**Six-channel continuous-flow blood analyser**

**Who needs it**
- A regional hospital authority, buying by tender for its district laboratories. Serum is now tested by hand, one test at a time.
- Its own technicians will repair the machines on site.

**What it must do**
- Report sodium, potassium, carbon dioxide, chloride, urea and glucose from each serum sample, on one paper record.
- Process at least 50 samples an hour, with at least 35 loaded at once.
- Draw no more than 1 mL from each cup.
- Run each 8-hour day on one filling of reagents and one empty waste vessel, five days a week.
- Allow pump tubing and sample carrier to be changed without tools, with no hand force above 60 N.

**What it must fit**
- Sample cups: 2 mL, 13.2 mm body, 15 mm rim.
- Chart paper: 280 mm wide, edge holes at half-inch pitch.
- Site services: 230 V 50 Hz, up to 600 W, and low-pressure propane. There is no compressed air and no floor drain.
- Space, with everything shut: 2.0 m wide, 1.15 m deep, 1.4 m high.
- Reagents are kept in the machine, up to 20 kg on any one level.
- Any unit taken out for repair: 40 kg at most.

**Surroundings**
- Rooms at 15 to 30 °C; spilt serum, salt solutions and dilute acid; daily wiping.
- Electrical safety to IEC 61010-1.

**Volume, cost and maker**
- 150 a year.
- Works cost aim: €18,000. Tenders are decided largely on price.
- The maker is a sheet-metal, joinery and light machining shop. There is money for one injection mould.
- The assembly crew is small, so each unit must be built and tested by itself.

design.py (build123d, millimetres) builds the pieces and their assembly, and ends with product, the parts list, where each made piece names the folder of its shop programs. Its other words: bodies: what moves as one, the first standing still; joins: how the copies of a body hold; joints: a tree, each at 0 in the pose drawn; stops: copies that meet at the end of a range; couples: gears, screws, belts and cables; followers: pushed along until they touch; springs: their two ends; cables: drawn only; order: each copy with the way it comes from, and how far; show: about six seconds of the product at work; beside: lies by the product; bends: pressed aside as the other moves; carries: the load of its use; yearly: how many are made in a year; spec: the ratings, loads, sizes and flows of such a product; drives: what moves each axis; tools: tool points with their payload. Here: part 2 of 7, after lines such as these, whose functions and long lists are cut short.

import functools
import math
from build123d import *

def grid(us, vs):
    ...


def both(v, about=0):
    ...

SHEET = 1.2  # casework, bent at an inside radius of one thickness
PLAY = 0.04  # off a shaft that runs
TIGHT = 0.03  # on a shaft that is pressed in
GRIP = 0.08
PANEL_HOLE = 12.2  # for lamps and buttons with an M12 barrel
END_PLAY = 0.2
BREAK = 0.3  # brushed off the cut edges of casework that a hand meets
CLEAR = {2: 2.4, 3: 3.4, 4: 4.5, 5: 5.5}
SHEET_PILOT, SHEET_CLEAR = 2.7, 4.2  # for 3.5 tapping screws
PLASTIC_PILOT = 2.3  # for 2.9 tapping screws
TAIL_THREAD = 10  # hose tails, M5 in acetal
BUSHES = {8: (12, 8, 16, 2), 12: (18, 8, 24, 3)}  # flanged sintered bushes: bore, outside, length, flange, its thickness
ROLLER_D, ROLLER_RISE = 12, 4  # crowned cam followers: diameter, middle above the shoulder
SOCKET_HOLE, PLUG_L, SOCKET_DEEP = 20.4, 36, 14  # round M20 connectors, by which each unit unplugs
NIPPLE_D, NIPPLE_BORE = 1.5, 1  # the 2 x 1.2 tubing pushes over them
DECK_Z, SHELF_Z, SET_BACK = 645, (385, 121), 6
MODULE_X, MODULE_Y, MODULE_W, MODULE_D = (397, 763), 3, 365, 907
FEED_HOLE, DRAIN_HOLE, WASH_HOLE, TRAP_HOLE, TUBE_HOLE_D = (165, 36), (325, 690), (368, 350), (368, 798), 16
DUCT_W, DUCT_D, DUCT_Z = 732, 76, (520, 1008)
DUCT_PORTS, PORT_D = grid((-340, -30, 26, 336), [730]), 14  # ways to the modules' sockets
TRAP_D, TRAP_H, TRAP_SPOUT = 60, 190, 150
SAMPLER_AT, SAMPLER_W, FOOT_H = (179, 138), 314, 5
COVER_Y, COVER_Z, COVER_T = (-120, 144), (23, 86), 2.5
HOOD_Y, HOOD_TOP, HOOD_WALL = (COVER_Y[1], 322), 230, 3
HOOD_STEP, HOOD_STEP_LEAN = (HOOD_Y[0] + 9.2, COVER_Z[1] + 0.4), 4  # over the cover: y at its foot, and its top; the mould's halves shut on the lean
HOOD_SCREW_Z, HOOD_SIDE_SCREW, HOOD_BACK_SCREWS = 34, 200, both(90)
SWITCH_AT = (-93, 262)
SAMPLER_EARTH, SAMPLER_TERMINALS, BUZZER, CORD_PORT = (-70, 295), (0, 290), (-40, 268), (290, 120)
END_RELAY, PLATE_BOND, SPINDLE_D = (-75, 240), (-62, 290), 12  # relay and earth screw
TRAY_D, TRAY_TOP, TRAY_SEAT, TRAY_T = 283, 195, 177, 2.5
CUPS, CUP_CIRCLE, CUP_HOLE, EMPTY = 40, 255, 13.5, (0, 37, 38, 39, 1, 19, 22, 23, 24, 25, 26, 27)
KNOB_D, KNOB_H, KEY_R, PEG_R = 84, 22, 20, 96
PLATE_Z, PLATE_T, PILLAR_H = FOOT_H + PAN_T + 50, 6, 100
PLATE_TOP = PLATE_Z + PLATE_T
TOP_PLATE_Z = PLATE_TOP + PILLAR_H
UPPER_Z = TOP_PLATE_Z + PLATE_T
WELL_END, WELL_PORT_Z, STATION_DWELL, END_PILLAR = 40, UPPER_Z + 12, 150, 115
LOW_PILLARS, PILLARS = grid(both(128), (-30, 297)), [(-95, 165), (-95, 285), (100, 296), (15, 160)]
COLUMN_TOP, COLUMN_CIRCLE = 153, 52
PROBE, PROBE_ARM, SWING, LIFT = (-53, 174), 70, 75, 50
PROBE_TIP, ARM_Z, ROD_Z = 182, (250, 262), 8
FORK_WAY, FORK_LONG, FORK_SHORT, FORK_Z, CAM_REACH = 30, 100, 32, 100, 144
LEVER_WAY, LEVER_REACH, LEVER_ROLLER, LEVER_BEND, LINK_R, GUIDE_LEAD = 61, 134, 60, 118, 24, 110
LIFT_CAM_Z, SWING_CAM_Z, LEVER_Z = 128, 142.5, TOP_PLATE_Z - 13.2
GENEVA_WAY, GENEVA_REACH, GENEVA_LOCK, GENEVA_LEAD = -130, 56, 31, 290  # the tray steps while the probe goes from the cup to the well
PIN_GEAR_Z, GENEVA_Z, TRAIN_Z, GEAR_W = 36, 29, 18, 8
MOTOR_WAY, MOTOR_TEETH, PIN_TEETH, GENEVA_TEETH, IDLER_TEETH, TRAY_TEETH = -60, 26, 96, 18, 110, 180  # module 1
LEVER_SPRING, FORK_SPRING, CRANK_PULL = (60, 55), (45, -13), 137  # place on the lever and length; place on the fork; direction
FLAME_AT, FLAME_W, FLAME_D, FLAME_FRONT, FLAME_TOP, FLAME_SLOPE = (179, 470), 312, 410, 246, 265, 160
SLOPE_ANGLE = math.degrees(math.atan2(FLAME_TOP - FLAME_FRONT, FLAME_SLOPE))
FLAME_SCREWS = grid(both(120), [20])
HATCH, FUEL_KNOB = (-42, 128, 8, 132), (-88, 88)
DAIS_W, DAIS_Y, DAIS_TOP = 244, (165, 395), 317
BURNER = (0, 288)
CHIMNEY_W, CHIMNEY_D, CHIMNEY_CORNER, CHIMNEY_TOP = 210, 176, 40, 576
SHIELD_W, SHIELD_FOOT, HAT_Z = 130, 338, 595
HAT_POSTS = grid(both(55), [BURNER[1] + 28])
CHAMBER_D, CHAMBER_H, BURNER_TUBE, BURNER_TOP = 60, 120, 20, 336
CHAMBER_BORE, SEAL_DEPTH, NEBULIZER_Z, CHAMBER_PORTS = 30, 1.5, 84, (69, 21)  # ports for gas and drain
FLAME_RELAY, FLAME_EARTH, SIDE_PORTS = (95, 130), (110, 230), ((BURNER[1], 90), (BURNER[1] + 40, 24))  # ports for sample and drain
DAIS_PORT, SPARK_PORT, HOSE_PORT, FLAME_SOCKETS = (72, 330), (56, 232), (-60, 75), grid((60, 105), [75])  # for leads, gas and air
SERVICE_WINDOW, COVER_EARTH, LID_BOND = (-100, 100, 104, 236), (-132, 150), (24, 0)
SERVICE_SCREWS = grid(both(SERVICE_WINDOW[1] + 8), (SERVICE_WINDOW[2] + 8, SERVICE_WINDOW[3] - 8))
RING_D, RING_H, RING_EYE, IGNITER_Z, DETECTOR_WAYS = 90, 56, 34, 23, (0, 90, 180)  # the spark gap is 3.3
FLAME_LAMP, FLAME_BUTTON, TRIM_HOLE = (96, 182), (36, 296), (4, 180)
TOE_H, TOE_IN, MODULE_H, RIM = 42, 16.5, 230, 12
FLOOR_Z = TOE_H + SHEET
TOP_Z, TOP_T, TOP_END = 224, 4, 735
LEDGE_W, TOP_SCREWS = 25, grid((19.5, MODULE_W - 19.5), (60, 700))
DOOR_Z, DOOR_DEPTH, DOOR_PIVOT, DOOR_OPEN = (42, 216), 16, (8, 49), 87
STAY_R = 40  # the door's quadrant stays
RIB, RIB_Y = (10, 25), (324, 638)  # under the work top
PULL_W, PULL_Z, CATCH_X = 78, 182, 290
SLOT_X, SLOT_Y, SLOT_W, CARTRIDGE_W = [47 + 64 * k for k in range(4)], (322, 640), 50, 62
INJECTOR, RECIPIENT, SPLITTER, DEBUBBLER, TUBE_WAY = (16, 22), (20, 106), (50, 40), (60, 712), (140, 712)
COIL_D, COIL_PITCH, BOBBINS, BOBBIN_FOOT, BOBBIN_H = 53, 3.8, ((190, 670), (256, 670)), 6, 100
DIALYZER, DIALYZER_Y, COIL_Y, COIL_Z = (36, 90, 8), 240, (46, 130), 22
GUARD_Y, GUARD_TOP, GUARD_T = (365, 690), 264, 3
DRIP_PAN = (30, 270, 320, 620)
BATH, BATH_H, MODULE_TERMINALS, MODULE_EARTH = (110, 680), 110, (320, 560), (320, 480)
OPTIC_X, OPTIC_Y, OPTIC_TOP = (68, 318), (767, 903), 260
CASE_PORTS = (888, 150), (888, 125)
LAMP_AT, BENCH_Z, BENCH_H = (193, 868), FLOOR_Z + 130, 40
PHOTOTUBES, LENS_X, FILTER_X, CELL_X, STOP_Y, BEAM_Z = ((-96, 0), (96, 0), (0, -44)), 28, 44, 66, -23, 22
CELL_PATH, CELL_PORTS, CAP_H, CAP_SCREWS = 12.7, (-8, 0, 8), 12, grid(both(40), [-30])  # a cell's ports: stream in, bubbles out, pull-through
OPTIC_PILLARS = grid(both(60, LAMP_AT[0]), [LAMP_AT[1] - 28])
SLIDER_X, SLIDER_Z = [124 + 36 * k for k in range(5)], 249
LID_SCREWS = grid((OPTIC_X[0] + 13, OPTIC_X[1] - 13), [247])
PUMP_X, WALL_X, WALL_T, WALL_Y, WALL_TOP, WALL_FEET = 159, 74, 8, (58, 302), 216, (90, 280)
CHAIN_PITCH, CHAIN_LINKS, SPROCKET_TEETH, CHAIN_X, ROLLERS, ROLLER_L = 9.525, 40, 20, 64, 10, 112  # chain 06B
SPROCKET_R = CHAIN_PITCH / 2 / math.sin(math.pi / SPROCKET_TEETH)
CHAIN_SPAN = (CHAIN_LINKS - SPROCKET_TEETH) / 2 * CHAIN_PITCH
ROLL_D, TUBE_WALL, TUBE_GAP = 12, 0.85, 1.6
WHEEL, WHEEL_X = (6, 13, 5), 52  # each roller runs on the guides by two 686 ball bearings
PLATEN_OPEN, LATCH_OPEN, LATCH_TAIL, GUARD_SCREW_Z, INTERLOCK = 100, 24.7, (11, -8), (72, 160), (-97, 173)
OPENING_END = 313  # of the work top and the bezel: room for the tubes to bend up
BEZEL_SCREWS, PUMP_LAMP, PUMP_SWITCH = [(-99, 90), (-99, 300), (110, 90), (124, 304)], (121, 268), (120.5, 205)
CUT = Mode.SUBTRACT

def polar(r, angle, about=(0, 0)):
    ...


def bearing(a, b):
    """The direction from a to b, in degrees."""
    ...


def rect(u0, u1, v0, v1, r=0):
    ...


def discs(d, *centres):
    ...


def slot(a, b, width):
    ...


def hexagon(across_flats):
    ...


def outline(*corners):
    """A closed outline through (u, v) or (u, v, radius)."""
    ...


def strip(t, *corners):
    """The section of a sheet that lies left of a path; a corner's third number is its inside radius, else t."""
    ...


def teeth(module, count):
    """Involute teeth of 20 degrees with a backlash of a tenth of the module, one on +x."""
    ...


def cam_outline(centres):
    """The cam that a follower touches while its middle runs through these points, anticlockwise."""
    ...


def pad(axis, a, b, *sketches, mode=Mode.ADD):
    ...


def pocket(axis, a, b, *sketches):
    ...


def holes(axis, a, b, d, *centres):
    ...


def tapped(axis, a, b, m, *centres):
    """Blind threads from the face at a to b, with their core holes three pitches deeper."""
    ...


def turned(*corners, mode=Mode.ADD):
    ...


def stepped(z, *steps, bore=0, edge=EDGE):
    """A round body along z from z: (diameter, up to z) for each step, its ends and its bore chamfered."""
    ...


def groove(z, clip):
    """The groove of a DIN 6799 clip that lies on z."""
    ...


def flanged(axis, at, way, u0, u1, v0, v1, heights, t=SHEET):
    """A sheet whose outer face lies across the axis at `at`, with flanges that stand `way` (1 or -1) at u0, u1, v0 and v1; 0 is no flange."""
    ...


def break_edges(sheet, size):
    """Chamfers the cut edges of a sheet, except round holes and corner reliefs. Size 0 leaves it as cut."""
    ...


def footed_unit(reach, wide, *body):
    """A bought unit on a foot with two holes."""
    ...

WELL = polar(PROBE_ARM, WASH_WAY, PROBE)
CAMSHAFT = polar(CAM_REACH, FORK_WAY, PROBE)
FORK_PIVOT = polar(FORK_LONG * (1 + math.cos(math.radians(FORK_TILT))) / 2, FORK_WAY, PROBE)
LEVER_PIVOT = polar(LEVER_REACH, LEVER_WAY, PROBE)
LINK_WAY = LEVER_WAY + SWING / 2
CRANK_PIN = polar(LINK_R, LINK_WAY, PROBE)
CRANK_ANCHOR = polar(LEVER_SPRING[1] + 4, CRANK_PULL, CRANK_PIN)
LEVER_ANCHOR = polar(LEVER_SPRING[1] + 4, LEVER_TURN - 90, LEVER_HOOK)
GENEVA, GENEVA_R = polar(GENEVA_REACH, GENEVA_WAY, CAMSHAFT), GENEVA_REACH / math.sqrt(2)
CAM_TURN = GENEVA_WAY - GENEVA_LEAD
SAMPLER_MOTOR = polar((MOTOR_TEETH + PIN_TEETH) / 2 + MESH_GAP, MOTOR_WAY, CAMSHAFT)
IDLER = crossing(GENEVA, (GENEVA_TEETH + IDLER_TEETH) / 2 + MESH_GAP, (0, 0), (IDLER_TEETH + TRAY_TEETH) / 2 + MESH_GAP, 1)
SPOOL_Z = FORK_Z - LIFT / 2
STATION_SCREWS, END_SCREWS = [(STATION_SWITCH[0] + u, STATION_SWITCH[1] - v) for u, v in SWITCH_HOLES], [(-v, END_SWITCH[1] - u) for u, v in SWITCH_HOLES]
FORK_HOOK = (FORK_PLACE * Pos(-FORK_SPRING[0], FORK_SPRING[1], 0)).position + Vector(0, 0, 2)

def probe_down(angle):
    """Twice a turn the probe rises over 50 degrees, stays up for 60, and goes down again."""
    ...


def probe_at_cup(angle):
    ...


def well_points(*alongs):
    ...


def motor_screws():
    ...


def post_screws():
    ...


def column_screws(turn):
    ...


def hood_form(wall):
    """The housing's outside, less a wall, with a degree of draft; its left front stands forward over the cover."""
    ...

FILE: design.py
def hood_outside():
    with BuildPart() as seam:  # beside the wash well
        pad("z", COVER_Z[1], HOOD_TOP, rect(37.4, 38.6, 0, HOOD_Y[0] + 4))
        add(hood_form(0.5), mode=CUT)
    with BuildPart() as outside:
        add(hood_form(0))
        add(seam.part, mode=CUT)
        pocket("z", HOOD_TOP - 0.5, HOOD_TOP, rect(-62, 136, WELL[1] - 20, 306, 5))  # the sunk panel
    return outside.part


def hood_step():
    """The room that the housing leaves for the cover."""
    (foot, top), low = HOOD_STEP, COVER_Z[0]
    with BuildPart() as step:
        pad("x", *both(SAMPLER_W), outline((0, low), (foot, low), (foot - (top - low) * math.tan(math.radians(HOOD_STEP_LEAN)), top), (0, top)))
    return step.part


def hood_moulding():
    top = HOOD_TOP - HOOD_WALL, HOOD_TOP
    with BuildPart() as hood:
        add(hood_outside())
        add(hood_form(HOOD_WALL), mode=CUT)
        add(hood_step(), mode=CUT)
        holes("z", *top, 12, PROBE)
        pocket("z", *top, outline((WELL[0] - 16, WELL[1] - 12, 2), (WELL[0] + 15, WELL[1] - 12, 2), (WELL[0], WELL[1] + 22, 2)))
        pocket("z", *top, rect(*both(11, SWITCH_AT[0]), *both(20, SWITCH_AT[1])))
    return hood.part


def make_sampler_hood():
    half = SAMPLER_W / 2
    with BuildPart() as hood:
        add(hood_moulding())
        holes("x", *both(half), SHEET_CLEAR, (HOOD_SIDE_SCREW, HOOD_SCREW_Z))
        holes("y", HOOD_Y[1] - 10, HOOD_Y[1], SHEET_CLEAR, *grid(HOOD_BACK_SCREWS, [HOOD_SCREW_Z]))
        holes("x", half - 10, half, SOCKET_HOLE, CORD_PORT)
        holes("x", half - 10, half, PORT_D, (WELL[1], 196))  # wash tubes
        holes("y", HOOD_Y[1] - 10, HOOD_Y[1], SHEET_CLEAR, *grid([BUZZER[0] + 8 * k for k in range(-2, 3)], (172, 180)))  # the buzzer's sound
    return hood.part


def make_sampler_switch():
    with BuildPart() as switch:
        pad("z", -22, 0, rect(*both(11 + GRIP / 2), -20, 20))
        pad("z", 0, 1.5, rect(-14, 14, -24, 24, 2))
    return switch.part


def make_switch_key():
    with BuildPart() as key:
        pad("z", 1.5, 4, rect(-10, 10, -9, 9, 1))
    return key.part


def make_mechanism_plate():
    with BuildPart() as plate:
        pad("z", 0, PLATE_T, rect(-140, 140, -45, 308, 8))
        pocket("z", 0, PLATE_T, rect(-115, -50, 10, 130, 10), rect(60, 115, 10, 130, 10))
        holes("z", 0, PLATE_T, 20)
        holes("z", 0, PLATE_T, BUSHES[8][0], PROBE, CAMSHAFT)
        holes("z", 0, PLATE_T, 8, GENEVA, IDLER)
        holes("z", 0, PLATE_T, 14, SAMPLER_MOTOR)
        holes("z", 0, PLATE_T, 4, *PILLARS, *grid(both(36, SAMPLER_TERMINALS[0]), SAMPLER_TERMINALS[1:]))
        holes("z", 0, PLATE_T, 4, PLATE_BOND, *grid(both(30, END_RELAY[0]), END_RELAY[1:]))
        holes("z", 0, PLATE_T, CLEAR[3], *END_SCREWS)
        holes("z", 0, PLATE_T, CLEAR[4], *LOW_PILLARS, *column_screws(90), *motor_screws(), *post_screws())
    return plate.part


def make_top_plate():
    with BuildPart() as plate:
        pad("z", 0, PLATE_T, rect(-110, 130, 151, 303, 8))
        with BuildSketch():
            SlotArc(Edge.make_circle(LINK_R, Plane((*PROBE, 0)), LINK_WAY + GUIDE_LEAD - SWING - 3, LINK_WAY + GUIDE_LEAD + 3), 8)
        extrude(amount=PLATE_T, mode=CUT)
        holes("z", 0, PLATE_T, BUSHES[8][0], PROBE, CAMSHAFT)
        holes("z", 0, PLATE_T, 8, LEVER_PIVOT)
        holes("z", 0, PLATE_T, 4, LEVER_ANCHOR, CRANK_ANCHOR)
        holes("z", 0, PLATE_T, CLEAR[4], *PILLARS)
        holes("z", 0, PLATE_T, CLEAR[3], *well_points(-10, 10))
        holes("z", 0, PLATE_T, 3, *STATION_SCREWS, *grid(both(20, BUZZER[0]), BUZZER[1:]))
        holes("z", 0, PLATE_T, 2, *[polar(a, FORK_WAY, (FORK_HOOK.X, FORK_HOOK.Y)) for a in both(2.5)])  # the fork spring's hook
    return plate.part


def make_tray_column():
    flange = COVER_Z[1] - COVER_T
    with BuildPart() as column:
        stepped(PLATE_Z, (20 - PLAY, PLATE_TOP), (68, flange), (32, COLUMN_TOP), bore=BUSHES[8][0])
        holes("z", PLATE_TOP, flange, 4, *column_screws(30), *column_screws(90))
    return column.part


def make_tray_shaft():
    with BuildPart() as shaft:
        stepped(TRAIN_Z, (8 - PLAY, 167))
        groove(PLATE_Z - 2.9, 6)
        holes("y", -5, 5, 3, (0, TRAIN_Z + 13), (0, 161))
    return shaft.part


def spur_gear(module, count, width, hub, hub_length, bore):
    top = width + hub_length
    turned((bore / 2 + 0.3, 0), (hub / 2, 0), (hub / 2, top - 0.3), (hub / 2 - 0.3, top), (bore / 2 + 0.3, top), (bore / 2, top - 0.3), (bore / 2, 0.3))
    pad("z", 0, width, teeth(module, count) - discs(bore + 1))


def make_tray_gear():
    with BuildPart() as gear:
        spur_gear(1, TRAY_TEETH, GEAR_W, 20, 10, 8)
        holes("y", -11, 11, 3, (0, 13))
    return gear.part


def make_idler_gear():
    with BuildPart() as gear:
        spur_gear(1, IDLER_TEETH, GEAR_W, 16, 9, 6)
    return gear.part


def make_pin_gear():
    with BuildPart() as gear:
        spur_gear(1, PIN_TEETH, GEAR_W, 20, PLATE_Z - END_PLAY - PIN_GEAR_Z - GEAR_W, 8)
        holes("y", -11, 11, 3, (0, 14))
        holes("z", 0, GEAR_W, 6, (GENEVA_R, 0))
        holes("z", 0, GEAR_W, CLEAR[4], polar(20, 125), polar(20, -125))
    return gear.part


def make_motor_pinion():
    with BuildPart() as pinion:
        spur_gear(1, MOTOR_TEETH, GEAR_W, 18, 10, 7.05)
        holes("y", 0, 10, 3, (0, 13))
    return pinion.part


def make_geneva_pinion():
    with BuildPart() as pinion:
        spur_gear(1, GENEVA_TEETH, GENEVA_Z - TRAIN_Z, 12 + TIGHT, 6, 6)
    return pinion.part


def make_geneva_wheel():
    with BuildPart() as wheel:
        pad("z", 0, 6, discs(2 * GENEVA_R))
        holes("z", 0, 6, 2 * GENEVA_LOCK + 0.6, *[polar(GENEVA_REACH, 90 * k) for k in range(4)])
        pocket("z", 0, 6, *[slot(polar(GENEVA_REACH - GENEVA_R - 0.3, a), polar(GENEVA_REACH, a), 6.4) for a in (45, 135, 225, 315)])
        holes("z", 0, 6, 12)
    return wheel.part


def make_locking_disc():
    with BuildPart() as disc:
        pad("z", 0, 7, discs(2 * GENEVA_LOCK))
        holes("z", 0, 7, 2 * GENEVA_R + 2, (GENEVA_REACH, 0))
        holes("z", 0, 7, 8)
        holes("z", 0, 7, 4, polar(20, 125), polar(20, -125))
    return disc.part


def make_gear_stud():
    with BuildPart() as stud:
        stepped(TRAIN_Z - 3, (6 - PLAY, GENEVA_Z + 6 + END_PLAY), (10, PLATE_Z), (8 + TIGHT, PLATE_TOP))
        groove(TRAIN_Z - 0.8, 4)
    return stud.part


def make_lever_stud():
    """Its collar seats on z = 0; a lever 12 long runs on it from z = 1.2."""
    with BuildPart() as stud:
        stepped(-6, (8 + TIGHT, 0), (10, 1), (6 - PLAY, 16))
        groove(13.3, 4)
    return stud.part


def make_camshaft():
    with BuildPart() as shaft:
        stepped(GENEVA_Z, (8 - PLAY, UPPER_Z + 15))
        groove(UPPER_Z + 2.05, 6)
        holes("y", -5, 5, 3, *grid([0], (PIN_GEAR_Z + 14, LIFT_CAM_Z - 5, SWING_CAM_Z + 11)))
    return shaft.part


def make_lift_cam():
    middle = CAM_REACH - math.dist(PROBE, FORK_PIVOT)
    centres = [polar(middle + FORK_SHORT * LIFT / FORK_LONG * (probe_down(-a) - 0.5), FORK_WAY + 180 + a - CAM_TURN) for a in range(0, 360, 3)]
    with BuildPart() as cam:
        pad("z", 0, 8, cam_outline(centres))
        pad("z", -10, 0, discs(20))
        holes("z", -10, 8, 8)
        holes("y", -11, 11, 3, (0, -5))
    return cam.part


def make_swing_cam():
    centres = []
    for a in range(0, 360, 3):
        pin = polar(LINK_R, LINK_WAY - SWING * probe_at_cup(-a % 360), PROBE)
        roller = polar(LEVER_ROLLER, bearing(LEVER_PIVOT, pin) + LEVER_BEND, LEVER_PIVOT)
        centres.append(polar(math.dist(CAMSHAFT, roller), bearing(CAMSHAFT, roller) + a - CAM_TURN))
    with BuildPart() as cam:
        pad("z", 0, 6, cam_outline(centres))
        pad("z", 6, 16, discs(20))
        holes("z", 0, 16, 8)
        holes("y", -11, 11, 3, (0, 11))
    return cam.part


def make_lift_fork():
    """It turns about y; its prongs point to -x."""
    tip = -FORK_LONG
    half = [(8, 6), (tip + 36, 6, 10), (tip + 20, 19, 6), (tip - 5, 19), (tip - 5, 13), (tip + 17, 13, 8)]
    with BuildPart() as fork:
        pad("z", -5, 5, outline(*half, *[(c[0], -c[1], *c[2:]) for c in half[::-1]]))
        pad("z", 5, FORK_SHORT - ROLLER_RISE, rect(-4, 4, -4, 4))
        holes("y", -6, 6, 6)
        holes("y", -20, 20, 4, (tip, 0), (-FORK_SPRING[0], 0))
        tapped("z", FORK_SHORT - ROLLER_RISE, FORK_SHORT - ROLLER_RISE - 7, 4, (0, 0))
    return fork.part


def make_fork_post():
    with BuildPart() as post:
        pad("z", PLATE_TOP, FORK_Z + 9, rect(-10, 10, -6, 6))
        holes("y", -6, 6, 8, (0, FORK_Z))
        tapped("z", PLATE_TOP, PLATE_TOP + 10, 4, *grid(both(5), [0]))
    return post.part


def make_swing_lever():
    """The crank's pin lies on +x, against the flank of its finger."""
    near, far, roller = LEVER_REACH - LINK_R, math.dist(LEVER_PIVOT, CRANK_PIN), polar(LEVER_ROLLER, LEVER_BEND)
    with BuildPart() as lever:
        pad("z", 0, 5, slot((0, 0), roller, 14),
            outline((0, -7), (near - 30, -7, 20), (near - 15, -11, 20), (far + 3, -11, 4), (far + 3, -2.02, 1), (near - 8, -2.02, 6), (near - 24, 7, 12),
                    (0, 7)))
        fillet(lever.edges().filter_by(Axis.Z).sort_by_distance((*polar(9, LEVER_BEND / 2), 2.5))[0], 6)
        pad("z", 5, 12, discs(14))
        holes("z", 0, 12, 6)
        holes("z", 0, 5, 4, roller, (LEVER_SPRING[0], 0))
    return lever.part


def make_probe_rod():
    with BuildPart() as rod:
        stepped(ROD_Z, (8 - PLAY, ARM_Z[1] + 4))
        holes("y", -5, 5, 3, (0, SPOOL_Z + 10), (0, SPOOL_Z + 19))
    return rod.part


def make_lift_spool():
    """Its flange only lies on the fork's pins: the fork's spring lifts the probe, which falls by its own 1.7 N and stops on a finger or a cup's rim."""
    with BuildPart() as spool:
        stepped(-2, (14, 2.02), (24, 5), (16, 15), bore=8)
        holes("y", -9, 9, 3, (0, 10))
    return spool.part


def make_swing_link():
    with BuildPart() as link:
        pad("z", 0, 8, discs(16), slot((0, 0), (LINK_R, 0), 10))
        fillet(link.edges().filter_by(Axis.Z).filter_by_position(Axis.X, 5, 8), 3.5)
        holes("z", 0, 8, 8)
        holes("z", 0, 8, 4, (LINK_R, 0))
        holes("y", -9, 9, 3, (0, 4))
    return link.part


def make_swing_sleeve():
    with BuildPart() as sleeve:
        stepped(-7.4, (11 + TIGHT, -2 * END_PLAY), (BUSHES[8][0] - PLAY, PLATE_T), (18, PLATE_T + 2.5), bore=8.05)
    return sleeve.part


def make_swing_crank():
    """Its pin bears on the lever; the link's pin slides through its other arm."""
    guide = polar(LINK_R, GUIDE_LEAD)
    with BuildPart() as crank:
        pad("z", 0, 7, discs(20), slot((0, 0), guide, 10), slot((0, 0), (LINK_R, 0), 10))
        fillet(crank.edges().filter_by(Axis.Z).filter_by(lambda e: abs(math.hypot(e.center().X, e.center().Y) - 10) < 0.01 and abs(e.center().Y) > 1), 4)
        holes("z", 0, 7, 11)
        holes("z", 0, 7, 4, (LINK_R, 0))
        holes("z", 0, 7, 4.1, guide)
    return crank.part


def make_rod_collar():
    with BuildPart() as collar:
        stepped(-HOOD_WALL - 1, (11.8, 0), (20, 3), bore=8.6)
    return collar.part


def make_probe_arm():
    high = ARM_Z[1] - ARM_Z[0]
    with BuildPart() as arm:
        pad("z", 0, high, outline((-10, -11, 9), (PROBE_ARM + 6, -6, 5), (PROBE_ARM + 6, 6, 5), (-10, 11, 9)))
        holes("z", 0, high, 8)
        holes("z", 0, high, 1.7, (PROBE_ARM, 0))
        holes("x", -11, 0, 3, (0, high / 2))
        tapped("x", PROBE_ARM + 7, PROBE_ARM, 3, (0, high / 2))
    return arm.part


def make_probe():
    """A crook of stainless tube: up from its tip, and over toward the rod."""
    rise = ARM_Z[1] + 8 - PROBE_TIP
    with BuildPart() as probe:
        with BuildLine(Plane.XZ):
            FilletPolyline((0, 0), (0, rise + 10), (-30, rise + 10), radius=10)
        with BuildSketch():
            Circle(0.8)
            Circle(0.5, mode=CUT)
        sweep()
    return probe.part


def make_wash_well():
    high = HOOD_TOP - HOOD_WALL - 0.5 - TOP_PLATE_Z - PLATE_T
    with BuildPart() as well:
        pad("z", 0, high, rect(-18, WELL_END, -14, 22, 3))
        holes("z", 7, high, 10, (0, 0), (20, 0))
        pocket("z", high - 6, high, slot((0, 0), (20, 0), 7))  # the weir
        tapped("z", 0, 8, 3, (-10, 0), (10, 0))
        holes("y", 0, 22, 2.5, (0, 12))  # inlet
        tapped("y", 22, 22 - TAIL_THREAD - 1.5, 5, (0, 12))
        holes("x", 20, WELL_END, 3.5, (0, 12))  # outlet
        tapped("x", WELL_END, WELL_END - TAIL_THREAD - 1.5, 5, (0, 12))
    return well.part


def make_tray_hub():
    """The tray drops over its spindle, onto the pilot and the key, and lifts off again by its knob."""
    top = TRAY_SEAT + TRAY_T + KNOB_H
    with BuildPart() as hub:
        stepped(COLUMN_TOP + 2, (20, 169), (60, TRAY_SEAT), (19.8, TRAY_SEAT + TRAY_T - 0.4), (SPINDLE_D - 0.2, top))
        holes("z", COLUMN_TOP + 2, 171, 8)
        holes("z", top - 3, top, 5)
        holes("y", -11, 11, 3, (0, 161))
        holes("z", 169, TRAY_SEAT, 4, (KEY_R, 0))
    return hub.part


def tray_path():
    """The tray's underside, from its axis to its rim."""
    top = TRAY_TOP - TRAY_T
    return (0, TRAY_SEAT), (57, TRAY_SEAT, 3), (65, top + 10, 3), (75, top + 10, 3), (80, top, 3), (TRAY_D / 2 - TRAY_T - 2, top, 1.5), (TRAY_D / 2 - TRAY_T,
        top - 40)


def make_sample_tray():
    with BuildPart() as tray:
        revolve(Plane.XZ * strip(TRAY_T, *tray_path()), Axis.Z)
        holes("z", TRAY_SEAT, TRAY_TOP, 20)
        holes("z", TRAY_SEAT, TRAY_TOP, 4.2, (KEY_R, 0))
        holes("z", TRAY_SEAT, TRAY_TOP, CUP_HOLE, *[polar(CUP_CIRCLE / 2, 360 / CUPS * k) for k in range(CUPS)])
        holes("z", TRAY_SEAT, TRAY_TOP, 3, *[polar(PEG_R, 360 / CUPS * k) for k in range(CUPS)])  # for the stop peg
    return tray.part


def make_tray_knob():
    with BuildPart() as knob:
        pad("z", 0, KNOB_H, discs(KNOB_D))
        holes("z", 0, KNOB_H, 24, *[polar(KNOB_D / 2 + 3, 30 + 60 * k) for k in range(6)])
        fillet([e for e in knob.edges().filter_by(Axis.Z) if abs(math.hypot(e.center().X, e.center().Y) - KNOB_D / 2) < 0.01 and abs(e.center().Y) > 1], 2)
        holes("z", 0, KNOB_H, SPINDLE_D)
    return knob.part


def make_cup():
    """A 2 mL sample cup, which hangs by its shoulder on z = 0."""
    with BuildPart() as cup:
        turned((0, -22), (5, -22), (6.6, -8), (6.6, 0), (7.5, 0), (7.5, 2), (6, 2), (5.9, -8), (4.4, -21.2), (0, -21.2))
    return cup.part


def make_stop_peg():
    with BuildPart() as peg:
        stepped(-16, (2.9, 0), (11, 16))
    return peg.part


def make_sampler_motor():
    with BuildPart() as motor:
        turned((0, -60), (28, -60, 3), (28, -24), (30, -24), (30, 0), (6.9, 0), (6.9, 4), (3.55, 4), (3.55, -10), (0, -10))
        holes("z", -8, 0, 4, *[polar(24, 45 + 90 * k) for k in range(4)])
    return motor.part


def make_buzzer():
    with BuildPart() as buzzer:
        pad("z", 0, 2, slot((-20, 0), (20, 0), 8))
        pad("z", 0, 18, discs(30))
        holes("z", 0, 2, CLEAR[3], *grid(both(20), [0]))
        holes("z", 16, 18, 4)
    return buzzer.part


def make_end_relay():
    with BuildPart() as relay:
        footed_unit(30, 40, (22, 18, 35))
    return relay.part


def slope_place(x, along):
    return Pos(0, 0, FLAME_FRONT) * Rot(SLOPE_ANGLE, 0, 0) * Pos(x, along, 0)


def make_burner_case():
    half, gap = FLAME_W / 2, SHEET + 0.1
    with BuildPart() as case:
        flanged("z", FOOT_H, 1, -half, half, SHEET, FLAME_D - SHEET, (FLAME_TOP, FLAME_TOP, 28, 28))
        pocket("x", -half, half, outline((0, FLAME_FRONT - gap), (FLAME_SLOPE, FLAME_TOP - gap), (FLAME_D, FLAME_TOP - gap), (FLAME_D, 2 * FLAME_TOP),
                                         (0, 2 * FLAME_TOP)))
        holes("y", 0, FLAME_D, SHEET_PILOT, *FLAME_SCREWS)
        holes("z", FOOT_H, FOOT_H + SHEET, CLEAR[4], *burner_feet(), *grid(both(15), [BURNER[1]]), FLAME_EARTH,
              *grid(both(40, FLAME_RELAY[0]), FLAME_RELAY[1:]))
        holes("x", half - SHEET, half, PORT_D, *SIDE_PORTS)
    return case.part


def burner_feet():
    return grid(both(FLAME_W / 2 - 30), (30, FLAME_D - 30))


def make_burner_cover(edge=BREAK):
    x0, x1, y0, y1 = HATCH
    with BuildPart() as cover:
        pad("x", *both(FLAME_W / 2), strip(SHEET, (FLAME_D, FOOT_H + 3), (FLAME_D, FLAME_TOP), (FLAME_SLOPE, FLAME_TOP), (0, FLAME_FRONT), (0, FOOT_H + 3)))
        holes("y", 0, FLAME_D, SHEET_CLEAR, *FLAME_SCREWS)
        back = FLAME_D - SHEET, FLAME_D
        holes("y", *back, 30, HOSE_PORT)
        holes("y", *back, SOCKET_HOLE, *FLAME_SOCKETS)
        holes("y", *back, CLEAR[4], COVER_EARTH)
        holes("y", *back, SHEET_PILOT, *SERVICE_SCREWS)
        pocket("y", *back, rect(*SERVICE_WINDOW, 8))
        pocket("z", FLAME_TOP - SHEET, FLAME_TOP, rect(-105, 105, DAIS_Y[0] + 12, DAIS_Y[1] - 15, 10))
        for sketch in (rect(x0 + 10, x1 - 10, y0 + 20, y1 - 10, 5), discs(SHEET_PILOT, ((x0 + x1) / 2, y0 + 8)), discs(10.2, FUEL_KNOB)):
            extrude(Plane(slope_place(0, 0)) * sketch, amount=-SHEET, mode=CUT)
        break_edges(cover, edge)
    return cover.part


def make_hatch(edge=BREAK):
    with BuildPart() as hatch:
        pad("z", 0, SHEET, rect(*HATCH, 2))
        holes("z", 0, SHEET, SHEET_CLEAR, ((HATCH[0] + HATCH[1]) / 2, HATCH[2] + 8))
        break_edges(hatch, edge)
    return hatch.part


def make_service_plate(edge=BREAK):  # behind it a hand reaches the nebulizer and the chamber's hoses
    x0, x1, z0, z1 = SERVICE_WINDOW
    with BuildPart() as plate:
        pad("y", FLAME_D, FLAME_D + SHEET, rect(x0 - 16, x1 + 16, z0 - 8, z1 + 8, 4))
        holes("y", FLAME_D, FLAME_D + SHEET, SHEET_CLEAR, *SERVICE_SCREWS)
        break_edges(plate, edge)
    return plate.part


def ring_screws():
    return [polar(37, 30 + 120 * k + 105) for k in range(3)]


def make_burner_dais(edge=BREAK):
    with BuildPart() as dais:
        flanged("z", DAIS_TOP, -1, *both(DAIS_W / 2), *DAIS_Y, [DAIS_TOP - FLAME_TOP] * 4)
        top = DAIS_TOP - SHEET, DAIS_TOP
        holes("z", *top, 50, BURNER)
        holes("z", *top, CLEAR[4], *HAT_POSTS, *[(x, BURNER[1] + y) for x, y in ring_screws()])
        holes("z", *top, 12, DAIS_PORT, SPARK_PORT)
        holes("z", *top, PANEL_HOLE, FLAME_LAMP)
        holes("z", *top, 7, TRIM_HOLE)
        holes("y", DAIS_Y[0], DAIS_Y[0] + SHEET, PANEL_HOLE, FLAME_BUTTON)
        break_edges(dais, edge)
    return dais.part


def make_chimney_half(edge=BREAK):
    x, y, c = CHIMNEY_W / 2, CHIMNEY_D / 2, CHIMNEY_CORNER
    with BuildPart() as half:
        pad("z", DAIS_TOP, CHIMNEY_TOP, strip(SHEET, (x, 0), (x, y - c), (x - c, y), (c - x, y), (-x, y - c), (-x, 0)))
        break_edges(half, edge)
    return half.part


def make_chimney_shield(edge=BREAK):
    front, back, x = BURNER[1] - CHIMNEY_D / 2 - 5, BURNER[1] + CHIMNEY_D / 2, CHIMNEY_W / 2
    with BuildPart() as shield:
        pad("x", *both(SHIELD_W / 2), strip(1, (front + 6, HAT_Z), (front, HAT_Z), (front, SHIELD_FOOT)))
        half = [(SHIELD_W / 2, front + 6), (x, front + 6 + CHIMNEY_CORNER, 2), (x - 12, back, 2)]
        pad("z", HAT_Z - 1, HAT_Z, outline(*half, *[(-c[0], *c[1:]) for c in half[::-1]]))
        holes("z", HAT_Z - 1, HAT_Z, CLEAR[4], *HAT_POSTS)
        break_edges(shield, edge)
    return shield.part


def tapped_rod(d, length, m=4):
    stepped(0, (d, length))
    tapped("z", 0, 10, m, (0, 0))
    tapped("z", length, length - 10, m, (0, 0))


def make_hat_post():
    with BuildPart() as post:
        tapped_rod(10, HAT_Z - 1 - DAIS_TOP)
    return post.part


def chamber_lid_screws():
    return [polar(24, 60 + 120 * k) for k in range(3)]


def make_spray_chamber():
    with BuildPart() as chamber:
        stepped(0, (CHAMBER_D, CHAMBER_H))
        holes("z", 18, CHAMBER_H, CHAMBER_BORE)
        holes("z", CHAMBER_H - SEAL_DEPTH, CHAMBER_H, CHAMBER_BORE + 5.4)  # squeezes the O-ring by a quarter
        tapped("z", 0, 11, 4, *grid(both(15), [0]))
        tapped("z", CHAMBER_H, CHAMBER_H - 12, 4, *chamber_lid_screws())
        holes("x", 0, CHAMBER_D, 6, (0, NEBULIZER_Z))
        holes("y", 0, CHAMBER_D, 3.5, *grid([0], CHAMBER_PORTS))
        tapped("y", CHAMBER_D / 2, CHAMBER_D / 2 - TAIL_THREAD - 1.5, 5, *grid([0], CHAMBER_PORTS))
    return chamber.part


def make_chamber_lid():
    with BuildPart() as lid:
        stepped(-5, (CHAMBER_BORE - 0.2, 0), (CHAMBER_D, 10), bore=BURNER_TUBE - 4)
        holes("z", 6, 10, BURNER_TUBE + 2.1)
        holes("z", 0, 10, CLEAR[4], *chamber_lid_screws())
        holes("z", 0, 10, 4, LID_BOND)  # earths the burner: the spark and the flame's current return by it
    return lid.part


def make_burner_tube():
    with BuildPart() as tube:
        low, high = FOOT_H + SHEET + CHAMBER_H + 6, BURNER_TOP - 12
        stepped(low, (BURNER_TUBE + 2, high - 12.5), (BURNER_TUBE - PLAY, high))
        holes("z", low, high, BURNER_TUBE - 4)
    return tube.part


def make_burner_head():
    with BuildPart() as head:
        stepped(-12, (26, 12))
        holes("z", -12, 0, BURNER_TUBE)
        holes("z", 0, 6, 16)
        holes("z", 6, 12, 1.5, *[polar(5, 45 * k) for k in range(8)])  # too narrow for the flame to strike back
    return head.part


def make_nebulizer():
    with BuildPart() as nebulizer:
        stepped(-14, (6, 0), (16, 24), (NIPPLE_D, 36), bore=0.8, edge=0)
        pad("y", 0, 18, discs(4, (0, 12)))  # air
    return nebulizer.part


def make_flame_relay():
    with BuildPart() as relay:
        footed_unit(40, 50, (32, 24, 45))
    return relay.part


def make_o_ring(bore, cord):
    with BuildPart() as ring:
        Torus((bore + cord) / 2, cord / 2)
    return ring.part


def make_detector_ring():
    with BuildPart() as ring:
        stepped(0, (RING_D, RING_H), bore=50)
        holes("x", *both(RING_D), 16, (0, RING_EYE))
        holes("y", 0, RING_D, 16, (0, RING_EYE))
        holes("y", -RING_D, 0, 6, (0, IGNITER_Z))
        tapped("z", 0, 10, 4, *ring_screws())
        holes("z", RING_H - 10, RING_H, 60.4)
        holes("z", RING_EYE, RING_H, 4, *[polar(38, a) for a in DETECTOR_WAYS])
    return ring.part


def make_flame_detector():
    with BuildPart() as detector:
        stepped(-16, (16 - PLAY, 0), (24, 30))
    return detector.part


def make_igniter():
    """Wire, ceramic, M6 sleeve and grip. Screwed back by hand by 8, it lets the burner head lift off for cleaning."""
    with BuildPart() as igniter:
        stepped(-38, (1.5, -30), (4.5, -14), (6, 0), (9, 14), edge=0)
    return igniter.part


def make_glass_chimney():
    with BuildPart() as glass:
        stepped(0, (60, 180), bore=55, edge=0)
    return glass.part

def make_drain_trap():
    """The drain dips 135 under the spout's level; a vent in the top keeps it from siphoning."""
    r = TRAP_D / 2
    with BuildPart() as trap:
        stepped(0, (TRAP_D, TRAP_H), edge=2)
        holes("z", 3, TRAP_H - 3, TRAP_D - 4)
        pad("z", 15, TRAP_H + 16, discs(4.8))
        pad("x", -r - 16, 1 - r, discs(4.8, (0, TRAP_SPOUT)))
        holes("z", 15, TRAP_H + 16, 3)
        holes("x", -r - 16, 4 - r, 3, (0, TRAP_SPOUT))
        holes("z", TRAP_H - 3, TRAP_H, 2, (r / 2, 0))
    return trap.part


def make_control(d, deep):
    """A control behind a panel whose back lies on z = 0: body, M10 bush and a quarter-inch shaft."""
    with BuildPart() as control:
        stepped(-deep, (d, 0), (10, 8), (6.35, 22), edge=0.4)
    return control.part


def make_push_button():
    with BuildPart() as button:
        stepped(-18, (12, 0), (15, 2), (10, 6))
    return button.part


def make_trimming_tool():
    with BuildPart() as tool:
        turned((0, -14), (2.5, -14), (2.5, 0), (4.5, 0), (3, 12), (3, 62), (11, 62, 2), (11, 72, 2), (8, 78, 3), (12.5, 86, 3), (12.5, 165, 7), (0, 168))
        holes("z", 90, 170, 5, *[polar(13.5, 60 * k) for k in range(6)])
    return tool.part


# ---- Chemistry module
def floor_holes():
    span = TOE_H - SHEET, FLOOR_Z
    holes("z", *span, TUBE_HOLE_D, FEED_HOLE, DRAIN_HOLE)
    holes("z", *span, CLEAR[4], *grid(both(WALL_X + WALL_T / 2, PUMP_X), WALL_FEET), *OPTIC_PILLARS, *grid(both(14, BATH[0]), [BATH[1]]), *BOBBINS,
          MODULE_EARTH)
    holes("z", *span, SHEET_PILOT, *grid([MODULE_TERMINALS[0]], both(36, MODULE_TERMINALS[1])))


def make_module_toe():
    with BuildPart() as toe:
        flanged("z", TOE_H, -1, TOE_IN, MODULE_W - TOE_IN, TOE_IN, MODULE_D - 4, [TOE_H] * 4)
        floor_holes()
    return toe.part


def make_module_shell(edge=BREAK):
    with BuildPart() as shell:
        pad("y", SHEET, MODULE_D, strip(SHEET, (RIM, MODULE_H), (0, MODULE_H), (0, TOE_H), (MODULE_W, TOE_H), (MODULE_W, MODULE_H), (MODULE_W - RIM, MODULE_H)))
        pocket("z", TOE_H, FLOOR_Z, rect(RIM - 1, MODULE_W - RIM + 1, 0, 24))  # the door's foot swings through
        floor_holes()
        break_edges(shell, edge)
    return shell.part


def make_module_front(edge=BREAK):
    bend = MODULE_H - 2 * SHEET
    with BuildPart() as front:
        pad("x", RIM + 0.3, MODULE_W - RIM - 0.3, strip(SHEET, (RIM + 1, MODULE_H), (0, MODULE_H), (0, DOOR_Z[1] + 1.5)))
        for a, b in ((0, RIM), (MODULE_W, MODULE_W - RIM)):
            s = math.copysign(1, b - a)
            pad("y", 0, SHEET, outline((a, TOE_H), (b, TOE_H), (b, DOOR_Z[1] + 1.5), (b + s, DOOR_Z[1] + 1.5), (b + s, bend - 1), (b - s, bend - 1),
                                       (b - s, MODULE_H), (a, MODULE_H)))
        break_edges(front, edge)
    return front.part


def make_module_back():
    with BuildPart() as back:
        pad("y", MODULE_D - SHEET, MODULE_D, rect(SHEET, MODULE_W - SHEET, FLOOR_Z, MODULE_H - SHEET, 2))
        holes("y", MODULE_D - SHEET, MODULE_D, SOCKET_HOLE, *[(x + DUCT_W / 2, z - DECK_Z) for x, z in DUCT_PORTS[:2]])
    return back.part


def make_ledge():
    top = TOP_Z - TOP_T
    with BuildPart() as ledge:
        pad("y", *both(345), strip(SHEET, (SHEET + LEDGE_W, top), (SHEET, top), (SHEET, top - 16)))
        holes("z", top - SHEET, top, SHEET_PILOT, *grid([TOP_SCREWS[0][0]], both(320)))
    return ledge.part


def make_pivot_block():
    with BuildPart() as block:
        pad("x", SHEET, RIM + 0.8, rect(-6, 6, -4, 8))
        holes("x", 0, RIM + 1, 3)
    return block.part


def make_door(edge=BREAK):
    """Each side flange runs on as a quadrant, whose slot ends on a stop screw when the door is open."""
    (y, z), reach = DOOR_PIVOT, STAY_R + 7
    quadrant = discs(2 * reach, DOOR_PIVOT) & rect(DOOR_DEPTH - 2, y + reach + 1, z - 4, z + reach + 1)
    with BuildSketch() as way:
        SlotArc(Edge.make_circle(STAY_R, Plane((y, z, 0)), 90.2 - DOOR_OPEN, 90), 4.3)
    with BuildPart() as door:
        flanged("y", 0, 1, RIM + 1, MODULE_W - RIM - 1, *DOOR_Z, (DOOR_DEPTH, DOOR_DEPTH, 0, DOOR_DEPTH))
        pocket("x", 0, MODULE_W, outline((11, DOOR_Z[0]), (DOOR_DEPTH, DOOR_Z[0]), (DOOR_DEPTH, DOOR_Z[0] + 5)))
        for x in (RIM + 1, MODULE_W - RIM - 1 - SHEET):
            pad("x", x, x + SHEET, quadrant)
        pocket("x", 0, MODULE_W, way.sketch)
        holes("x", 0, MODULE_W, 4.3, DOOR_PIVOT)
        holes("y", 0, SHEET, 3.4, *grid(both(28, MODULE_W / 2), [PULL_Z]))
        break_edges(door, edge)
    return door.part


def make_door_pull():
    with BuildPart() as pull:
        pad("x", *both(PULL_W / 2), outline((0, -5), (0, 6), (-22, 6, 2), (-22, -10, 1), (-17, -10, 1), (-15, -1, 3.2), (-8, -5)))
        holes("y", -11, 0, PLASTIC_PILOT, *grid(both(28), [0.5]))
    return pull.part


def make_shoulder_screw(d, length, m, thread_length):
    with BuildPart() as screw:
        stepped(-length - thread_length, (m, -length), (d - 0.02, 0), (1.7 * d, 0.75 * d), edge=0.3)
        pocket("z", 0.25 * d, 0.75 * d, hexagon(d / 2))
    return screw.part


def make_door_catch():
    with BuildPart() as catch:
        pad("z", -3, 0, rect(-23, 23, 0, 15, 1))
        pad("z", -13, -3, rect(-12, 12, 0, 15, 1))
    return catch.part


def make_module_top():
    span = TOP_Z - TOP_T, TOP_Z
    with BuildPart() as top:
        pad("z", *span, rect(RIM + 0.5, MODULE_W - RIM - 0.5, RIM + 5, TOP_END, 2))
        pocket("z", *span, outline(*[(PUMP_X + x, y, 4) for x,
                                     y in ((-84, 46), (84, 46), (84, 110), (129, 110), (129, 288), (115, 288), (115, OPENING_END), (-84, OPENING_END))]))
        pocket("z", *span, *[rect(*both(SLOT_W / 2, x), SLOT_Y[0] + 10, SLOT_Y[1] - 10, 4) for x in SLOT_X])
        holes("z", *span, TUBE_HOLE_D, (FEED_HOLE[0], 32), TUBE_WAY)
        holes("z", *span, SHEET_CLEAR, *TOP_SCREWS)
        holes("z", *span, 3.4, *[(PUMP_X + x, y) for x, y in BEZEL_SCREWS])
        holes("z", *span, 5, SPLITTER, DEBUBBLER)
        holes("z", *span, 14, (PUMP_X + INTERLOCK[0], INTERLOCK[1]))
    return top.part


def make_top_rib():
    with BuildPart() as rib:
        pad("x", *both(MODULE_W / 2 - SHEET - LEDGE_W - 1), rect(*both(RIB[0] / 2), -RIB[1], 0))
    return rib.part


def dialyzer_screws():
    return grid(both(DIALYZER[0] / 2 - 6), both(DIALYZER[1] / 2 - 8))


def make_cartridge():
    length = SLOT_Y[1] - SLOT_Y[0]
    with BuildPart() as cartridge:
        pad("z", 0, 4, rect(*both(CARTRIDGE_W / 2), 0, length, 3))
        pad("z", -4, 0, rect(*both(SLOT_W / 2 - 0.3), 10.3, length - 10.3, 4))
        holes("z", -4, 4, 5, *grid([-6], COIL_Y), INJECTOR, RECIPIENT)
        holes("z", -4, 4, 4, *[(x, DIALYZER_Y + y) for x, y in dialyzer_screws()])
    return cartridge.part


def make_dialyzer_plate():
    """Two lie face to face on the membrane, so that their grooves mirror each other."""
    w, length, t = DIALYZER
    with BuildPart() as plate:
        pad("z", 0, t, rect(*both(w / 2), *both(length / 2), 3))
        pocket("z", t - 0.6, t, slot((-5, -30), (-5, 30), 2.2), slot((-5, 30), (5, 30), 2.2), slot((5, 30), (5, -30), 2.2))
        holes("z", 0, t, CLEAR[4], *dialyzer_screws())
        holes("z", t / 2 - 1, t, 1.5, (-5, -30), (5, -30))
        holes("y", -length / 2, -29, 1.9, (-5, t / 2), (5, t / 2))  # the 2 mm tubing sleeves in
    return plate.part


def make_membrane():
    with BuildPart() as membrane:
        pad("z", 0, 0.1, rect(*both(DIALYZER[0] / 2 - 1), *both(DIALYZER[1] / 2 - 1)))
        holes("z", 0, 0.1, CLEAR[4], *dialyzer_screws())
    return membrane.part


def make_glass_coil(d, turns):
    with BuildPart() as coil:
        with BuildSketch(Plane.XZ):
            with Locations(*[(d / 2 - 2, COIL_PITCH * (k - (turns - 1) / 2)) for k in range(turns)]):
                RegularPolygon(2, 6, major_radius=False, rotation=30)
                RegularPolygon(1, 4, mode=CUT)
        revolve(axis=Axis.Z)
    return coil.part


def on_end(turns):
    """The height of a coil's middle over what it stands on."""
    return COIL_PITCH * (turns - 1) / 2 + 2.31


def make_coil_bobbin():
    with BuildPart() as bobbin:
        stepped(0, (COIL_D + 7, BOBBIN_FOOT), (COIL_D - 9, BOBBIN_H))
        tapped("z", 0, 12, 4, (0, 0))
    return bobbin.part


def make_coil_clip():
    with BuildPart() as clip:
        pad("y", -5, 5, discs(27, (0, COIL_Z - 4)), rect(-6, 6, 0, 6))
        pocket("y", -5, 5, discs(24, (0, COIL_Z - 4)), rect(-10, 10, COIL_Z - 4, 2 * COIL_Z))
        pad("z", -8, 0, discs(5 + GRIP))
    return clip.part


def branch_levels(branches):
    return [8 + 7 * k for k in range(branches)]


def make_glass_fitting(branches):
    """The streams of its branches, on -y, meet and leave on +y; run the other way, it splits one stream."""
    levels = branch_levels(branches)
    with BuildPart() as fitting:
        pad("z", -4, 0, discs(4.8))
        pad("z", 0, levels[-1] + 6, discs(7))
        for end, at in ((-12, levels), (12, [6 * branches])):
            pad("y", 0, end / 2, discs(3, *grid([0], at)))
            pad("y", 0, end, discs(NIPPLE_D, *grid([0], at)))
            holes("y", 0, end, NIPPLE_BORE, *grid([0], at))
        holes("z", levels[0] - 1, levels[-1] + 3, 2)
    return fitting.part


def make_drain_funnel():
    with BuildPart() as funnel:
        turned((2.5, -22), (4, -22), (4, -8), (7.8, -4), (7.8, 0), (11, 0), (18, 14), (18, 30), (16.5, 30), (16.5, 14), (2.5, -6))
    return funnel.part


def make_clear_cover():
    with BuildPart() as cover:
        pad("y", *GUARD_Y, strip(GUARD_T, (MODULE_W - 4, MODULE_H), (MODULE_W - 4, GUARD_TOP, 3), (4, GUARD_TOP, 3), (4, MODULE_H)))
    return cover.part


def make_drip_pan():
    x0, x1, y0, y1 = DRIP_PAN
    with BuildPart() as pan:
        pad("z", FLOOR_Z, FLOOR_Z + 25, rect(*DRIP_PAN, 12))
        pocket("z", FLOOR_Z + 1.5, FLOOR_Z + 25, rect(x0 + 1.5, x1 - 1.5, y0 + 1.5, y1 - 1.5, 10.5))
    return pan.part


def make_bath_core():
    with BuildPart() as core:
        stepped(0, (76, 8), (69.6, 16), (44, BATH_H - 10))
        holes("z", 34, BATH_H, 10.2)
        holes("z", BATH_H - 48, BATH_H, 6.2, (0, 13))
        tapped("z", 0, 10, 4, *grid(both(14), [0]))
    return core.part


def make_bath_can():
    with BuildPart() as can:
        stepped(8, (80, BATH_H + 20))
        holes("z", 8, BATH_H + 15, 70)
        holes("z", BATH_H, BATH_H + 20, 24)
    return can.part


def make_colorimeter_case():
    (x0, x1), (y0, y1) = OPTIC_X, OPTIC_Y
    with BuildPart() as case:
        pad("z", FLOOR_Z, OPTIC_TOP - SHEET, strip(SHEET, (x0, y1), (x0, y0 + SHEET), (x1, y0 + SHEET), (x1, y1)))
        pocket("y", y0, y0 + 6, rect(x0, x1, OPTIC_TOP - 3, OPTIC_TOP))  # clear of the lid's bend
        holes("y", y0, y0 + 3, SHEET_PILOT, *LID_SCREWS)
        pocket("y", y0, y0 + 3, rect(SLIDER_X[0] - 22, SLIDER_X[-1] + 22, SLIDER_Z - 8, OPTIC_TOP))
        holes("y", y0, y0 + 3, TUBE_HOLE_D, (LAMP_AT[0], 185))
        holes("x", x0, x0 + 3, 12, *CASE_PORTS)
    return case.part


def make_colorimeter_lid(edge=BREAK):
    """It lies on the case's walls, and slides out forward from under the meter pod."""
    (x0, x1), (y0, y1) = OPTIC_X, OPTIC_Y
    with BuildPart() as lid:
        flanged("z", OPTIC_TOP, -1, x0, x1, y0, y1, (0, 0, 22, 0))
        holes("y", y0, y0 + SHEET, SHEET_CLEAR, *LID_SCREWS)
        top = OPTIC_TOP - SHEET, OPTIC_TOP
        for k in range(-3, 4):  # the lamp's vent
            half = math.sqrt(24 ** 2 - (7 * k) ** 2)
            pocket("z", *top, slot((LAMP_AT[0] + 7 * k, LAMP_AT[1] + 4 - half), (LAMP_AT[0] + 7 * k, LAMP_AT[1] + 4 + half), 4))
        for a in range(-136, -43, 23):  # more vents
            x, y = polar(66, a, (LAMP_AT[0], LAMP_AT[1] + 14))
            pocket("z", *top, slot((x - 4, y), (x + 4, y), 4))
        holes("y", y0, y0 + SHEET, 6.2, *grid(SLIDER_X, [SLIDER_Z]))
        pocket("y", y0, y0 + SHEET, *[slot((x - 26, SLIDER_Z), (x - 10, SLIDER_Z), 4) for x in SLIDER_X + [SLIDER_X[-1] + 36]])
        break_edges(lid, edge)
    return lid.part


def make_trimmer():
    with BuildPart() as trimmer:
        stepped(-9, (6, 0), (11, 9))
    return trimmer.part


def optic_plan(z0, z1):
    pad("z", z0, z1, outline((-112, 20, 3), (-112, -20, 3), (-70, -20, 6.5), (-70, -40, 6.5), (-18, -40, 6.5), (-18, -60, 6.5), (18, -60, 6.5), (18, -40, 6.5),
                             (70, -40, 6.5), (70, -20, 6.5), (112, -20, 3), (112, 20, 3)))


def slide_pockets():
    return [rect(*both(4, x), -17, 17, 3.5) for x in (*both(LENS_X), *both(FILTER_X))] + [rect(-17, 17, *both(4, STOP_Y), 3.5)]


def cell_pockets():
    return [rect(*both(CELL_PATH / 2 + 1.15, x), -17, 17, 3.5) for x in both(CELL_X)]


def make_optical_block():
    """Light runs from the lamp each way along x, through lens, and along -y through a grey filter and iris to the reference."""
    with BuildPart() as block:
        optic_plan(0, BENCH_H)
        holes("z", 6, BENCH_H, 24, (0, 0))
        holes("z", 6, BENCH_H, 20, *PHOTOTUBES)
        holes("z", 0, 6, 4, (0, 0), *PHOTOTUBES)  # each socket covers the hole for its lead
        pocket("z", 10, BENCH_H, *slide_pockets(), *cell_pockets())
        holes("x", -112, 112, 9, (0, BEAM_Z))
        holes("y", -60, 0, 9, (0, BEAM_Z))
        tapped("z", 0, 8, 4, *grid(both(60), [-28]))
        tapped("z", BENCH_H, BENCH_H - 10, 4, *CAP_SCREWS)
    return block.part


def make_optic_cap():
    """Shuts each phototube, slide and cell into a black room of its own; only the lamp has a chimney."""
    with BuildPart() as cap:
        optic_plan(0, CAP_H)
        holes("z", 0, CAP_H, 24, (0, 0))
        holes("z", 0, CAP_H - 3, 20, *PHOTOTUBES)
        pocket("z", 0, 5, *slide_pockets())
        pocket("z", 0, 7, *cell_pockets())
        holes("z", 0, CAP_H, 2.1, *grid(both(CELL_X), CELL_PORTS))  # the tubes fill them, and are black here
        holes("z", 0, CAP_H, CLEAR[4], *CAP_SCREWS)
    return cap.part


def make_blanking_plug():
    with BuildPart() as plug:
        stepped(-5, (9 + GRIP, 0), (12, 1.5))
    return plug.part


def make_optic_slide(thick, lens=0):
    with BuildPart() as slide:
        pad("x", *both(thick / 2), rect(-12.7, 12.7, 0, 34))
        holes("x", thick / 2 - 1, thick / 2, 16 + lens, (0, 12))
    return slide.part


def make_flow_cell():
    """The stream comes down into a chamber, whose top outlet takes the bubbles and the surplus; the pump pulls clear liquid from its floor through the light path."""
    (inlet, vent, pull), half = CELL_PORTS, CELL_PATH / 2
    with BuildPart() as cell:
        pad("x", *both(half + 1), rect(-12.7, 12.7, 0, 25.4))
        pad("z", 25.4, 36, discs(NIPPLE_D, *grid([0], CELL_PORTS)))
        holes("z", 19, 36, NIPPLE_BORE, (0, inlet), (0, vent))
        holes("y", inlet - 1.2, vent + 1.2, 2.4, (0, 19))
        holes("z", 12, 19, NIPPLE_BORE, (0, inlet + 2))
        pocket("z", 11.5, 12.5, slot((0, inlet + 2), (1 - half, 0), 1), slot((half - 1, 0), (0, pull), 1))
        holes("x", -half, half, 1.6, (0, 12))
        holes("z", 12, 36, NIPPLE_BORE, (0, pull))
    return cell.part


def make_bulb(d, base):
    with BuildPart() as bulb:
        turned((0, 0), (base / 2 - 0.1, 0), (base / 2 - 0.1, 8), (d / 2, 10), (d / 2, 42, d / 2 - 1), (0, 42))
    return bulb.part


# ---- Pump
def chain_pins():
    """The chain's pins about the drive shaft, anticlockwise from its top, in (y, z)."""
    run, wrap, step = round(CHAIN_SPAN / CHAIN_PITCH), SPROCKET_TEETH // 2, 360 / SPROCKET_TEETH
    half = [(-k * CHAIN_PITCH, SPROCKET_R) for k in range(run)] + [polar(SPROCKET_R, 90 + k * step, (-CHAIN_SPAN, 0)) for k in range(wrap)]
    return half + [(-CHAIN_SPAN - y, -z) for y, z in half]


def roller_pins():
    return chain_pins()[1::CHAIN_LINKS // ROLLERS]


def make_chain(side):
    """Each fourth pin is extended to the side, to carry a roller."""
    pins = chain_pins()
    links = [slot(a, b, 8.2) for a, b in zip(pins, pins[1:] + pins[:1])]
    with BuildPart() as chain:
        pad("x", -4.3, 4.3, discs(6.35, *pins))
        for s in (-1, 1):
            pad("x", s * 2.9, s * 4.3, Sketch(links[::2]))
            pad("x", s * 4.3, s * 5.4, Sketch(links[1::2]))
        pad("x", -6.7, 6.7, discs(3.3, *pins))
        pad("x", 0, side * 18, discs(3.3, *roller_pins()))
    return chain.part


def make_sprocket():
    step = 360 / SPROCKET_TEETH
    with BuildPart() as sprocket:
        pad("z", -2.65, 2.65, discs(2 * SPROCKET_R + 4.4))
        pocket("z", -2.65, 2.65, discs(6.45, *[polar(SPROCKET_R, k * step) for k in range(SPROCKET_TEETH)]))
        pad("z", 2.65, 15, discs(22))
        holes("z", -2.65, 15, 12)
        holes("x", -12, 12, 4, (0, 9))
    return sprocket.part


def make_roller():
    """It rolls on the tubes, while the bearings on its journals roll the other way on the guides."""
    seat = WHEEL_X - WHEEL[2] / 2
    with BuildPart() as roller:
        stepped(-ROLLER_L / 2, (WHEEL[0], -seat), (WHEEL[0] + 1.4, 0.5 - seat), (ROLL_D, seat - 0.5), (WHEEL[0] + 1.4, seat), (WHEEL[0], ROLLER_L / 2), edge=0.3)
        for s in (-1, 1):
            holes("z", s * ROLLER_L / 2, s * (CHAIN_X - 18 - END_PLAY / 2), 3.4)  # it turns on a pin of each chain
    return roller.part


def make_track_bearing():
    bore, outside, wide = WHEEL
    with BuildPart() as ring:
        stepped(0, (outside, wide), bore=bore, edge=0.2)
    return ring.part
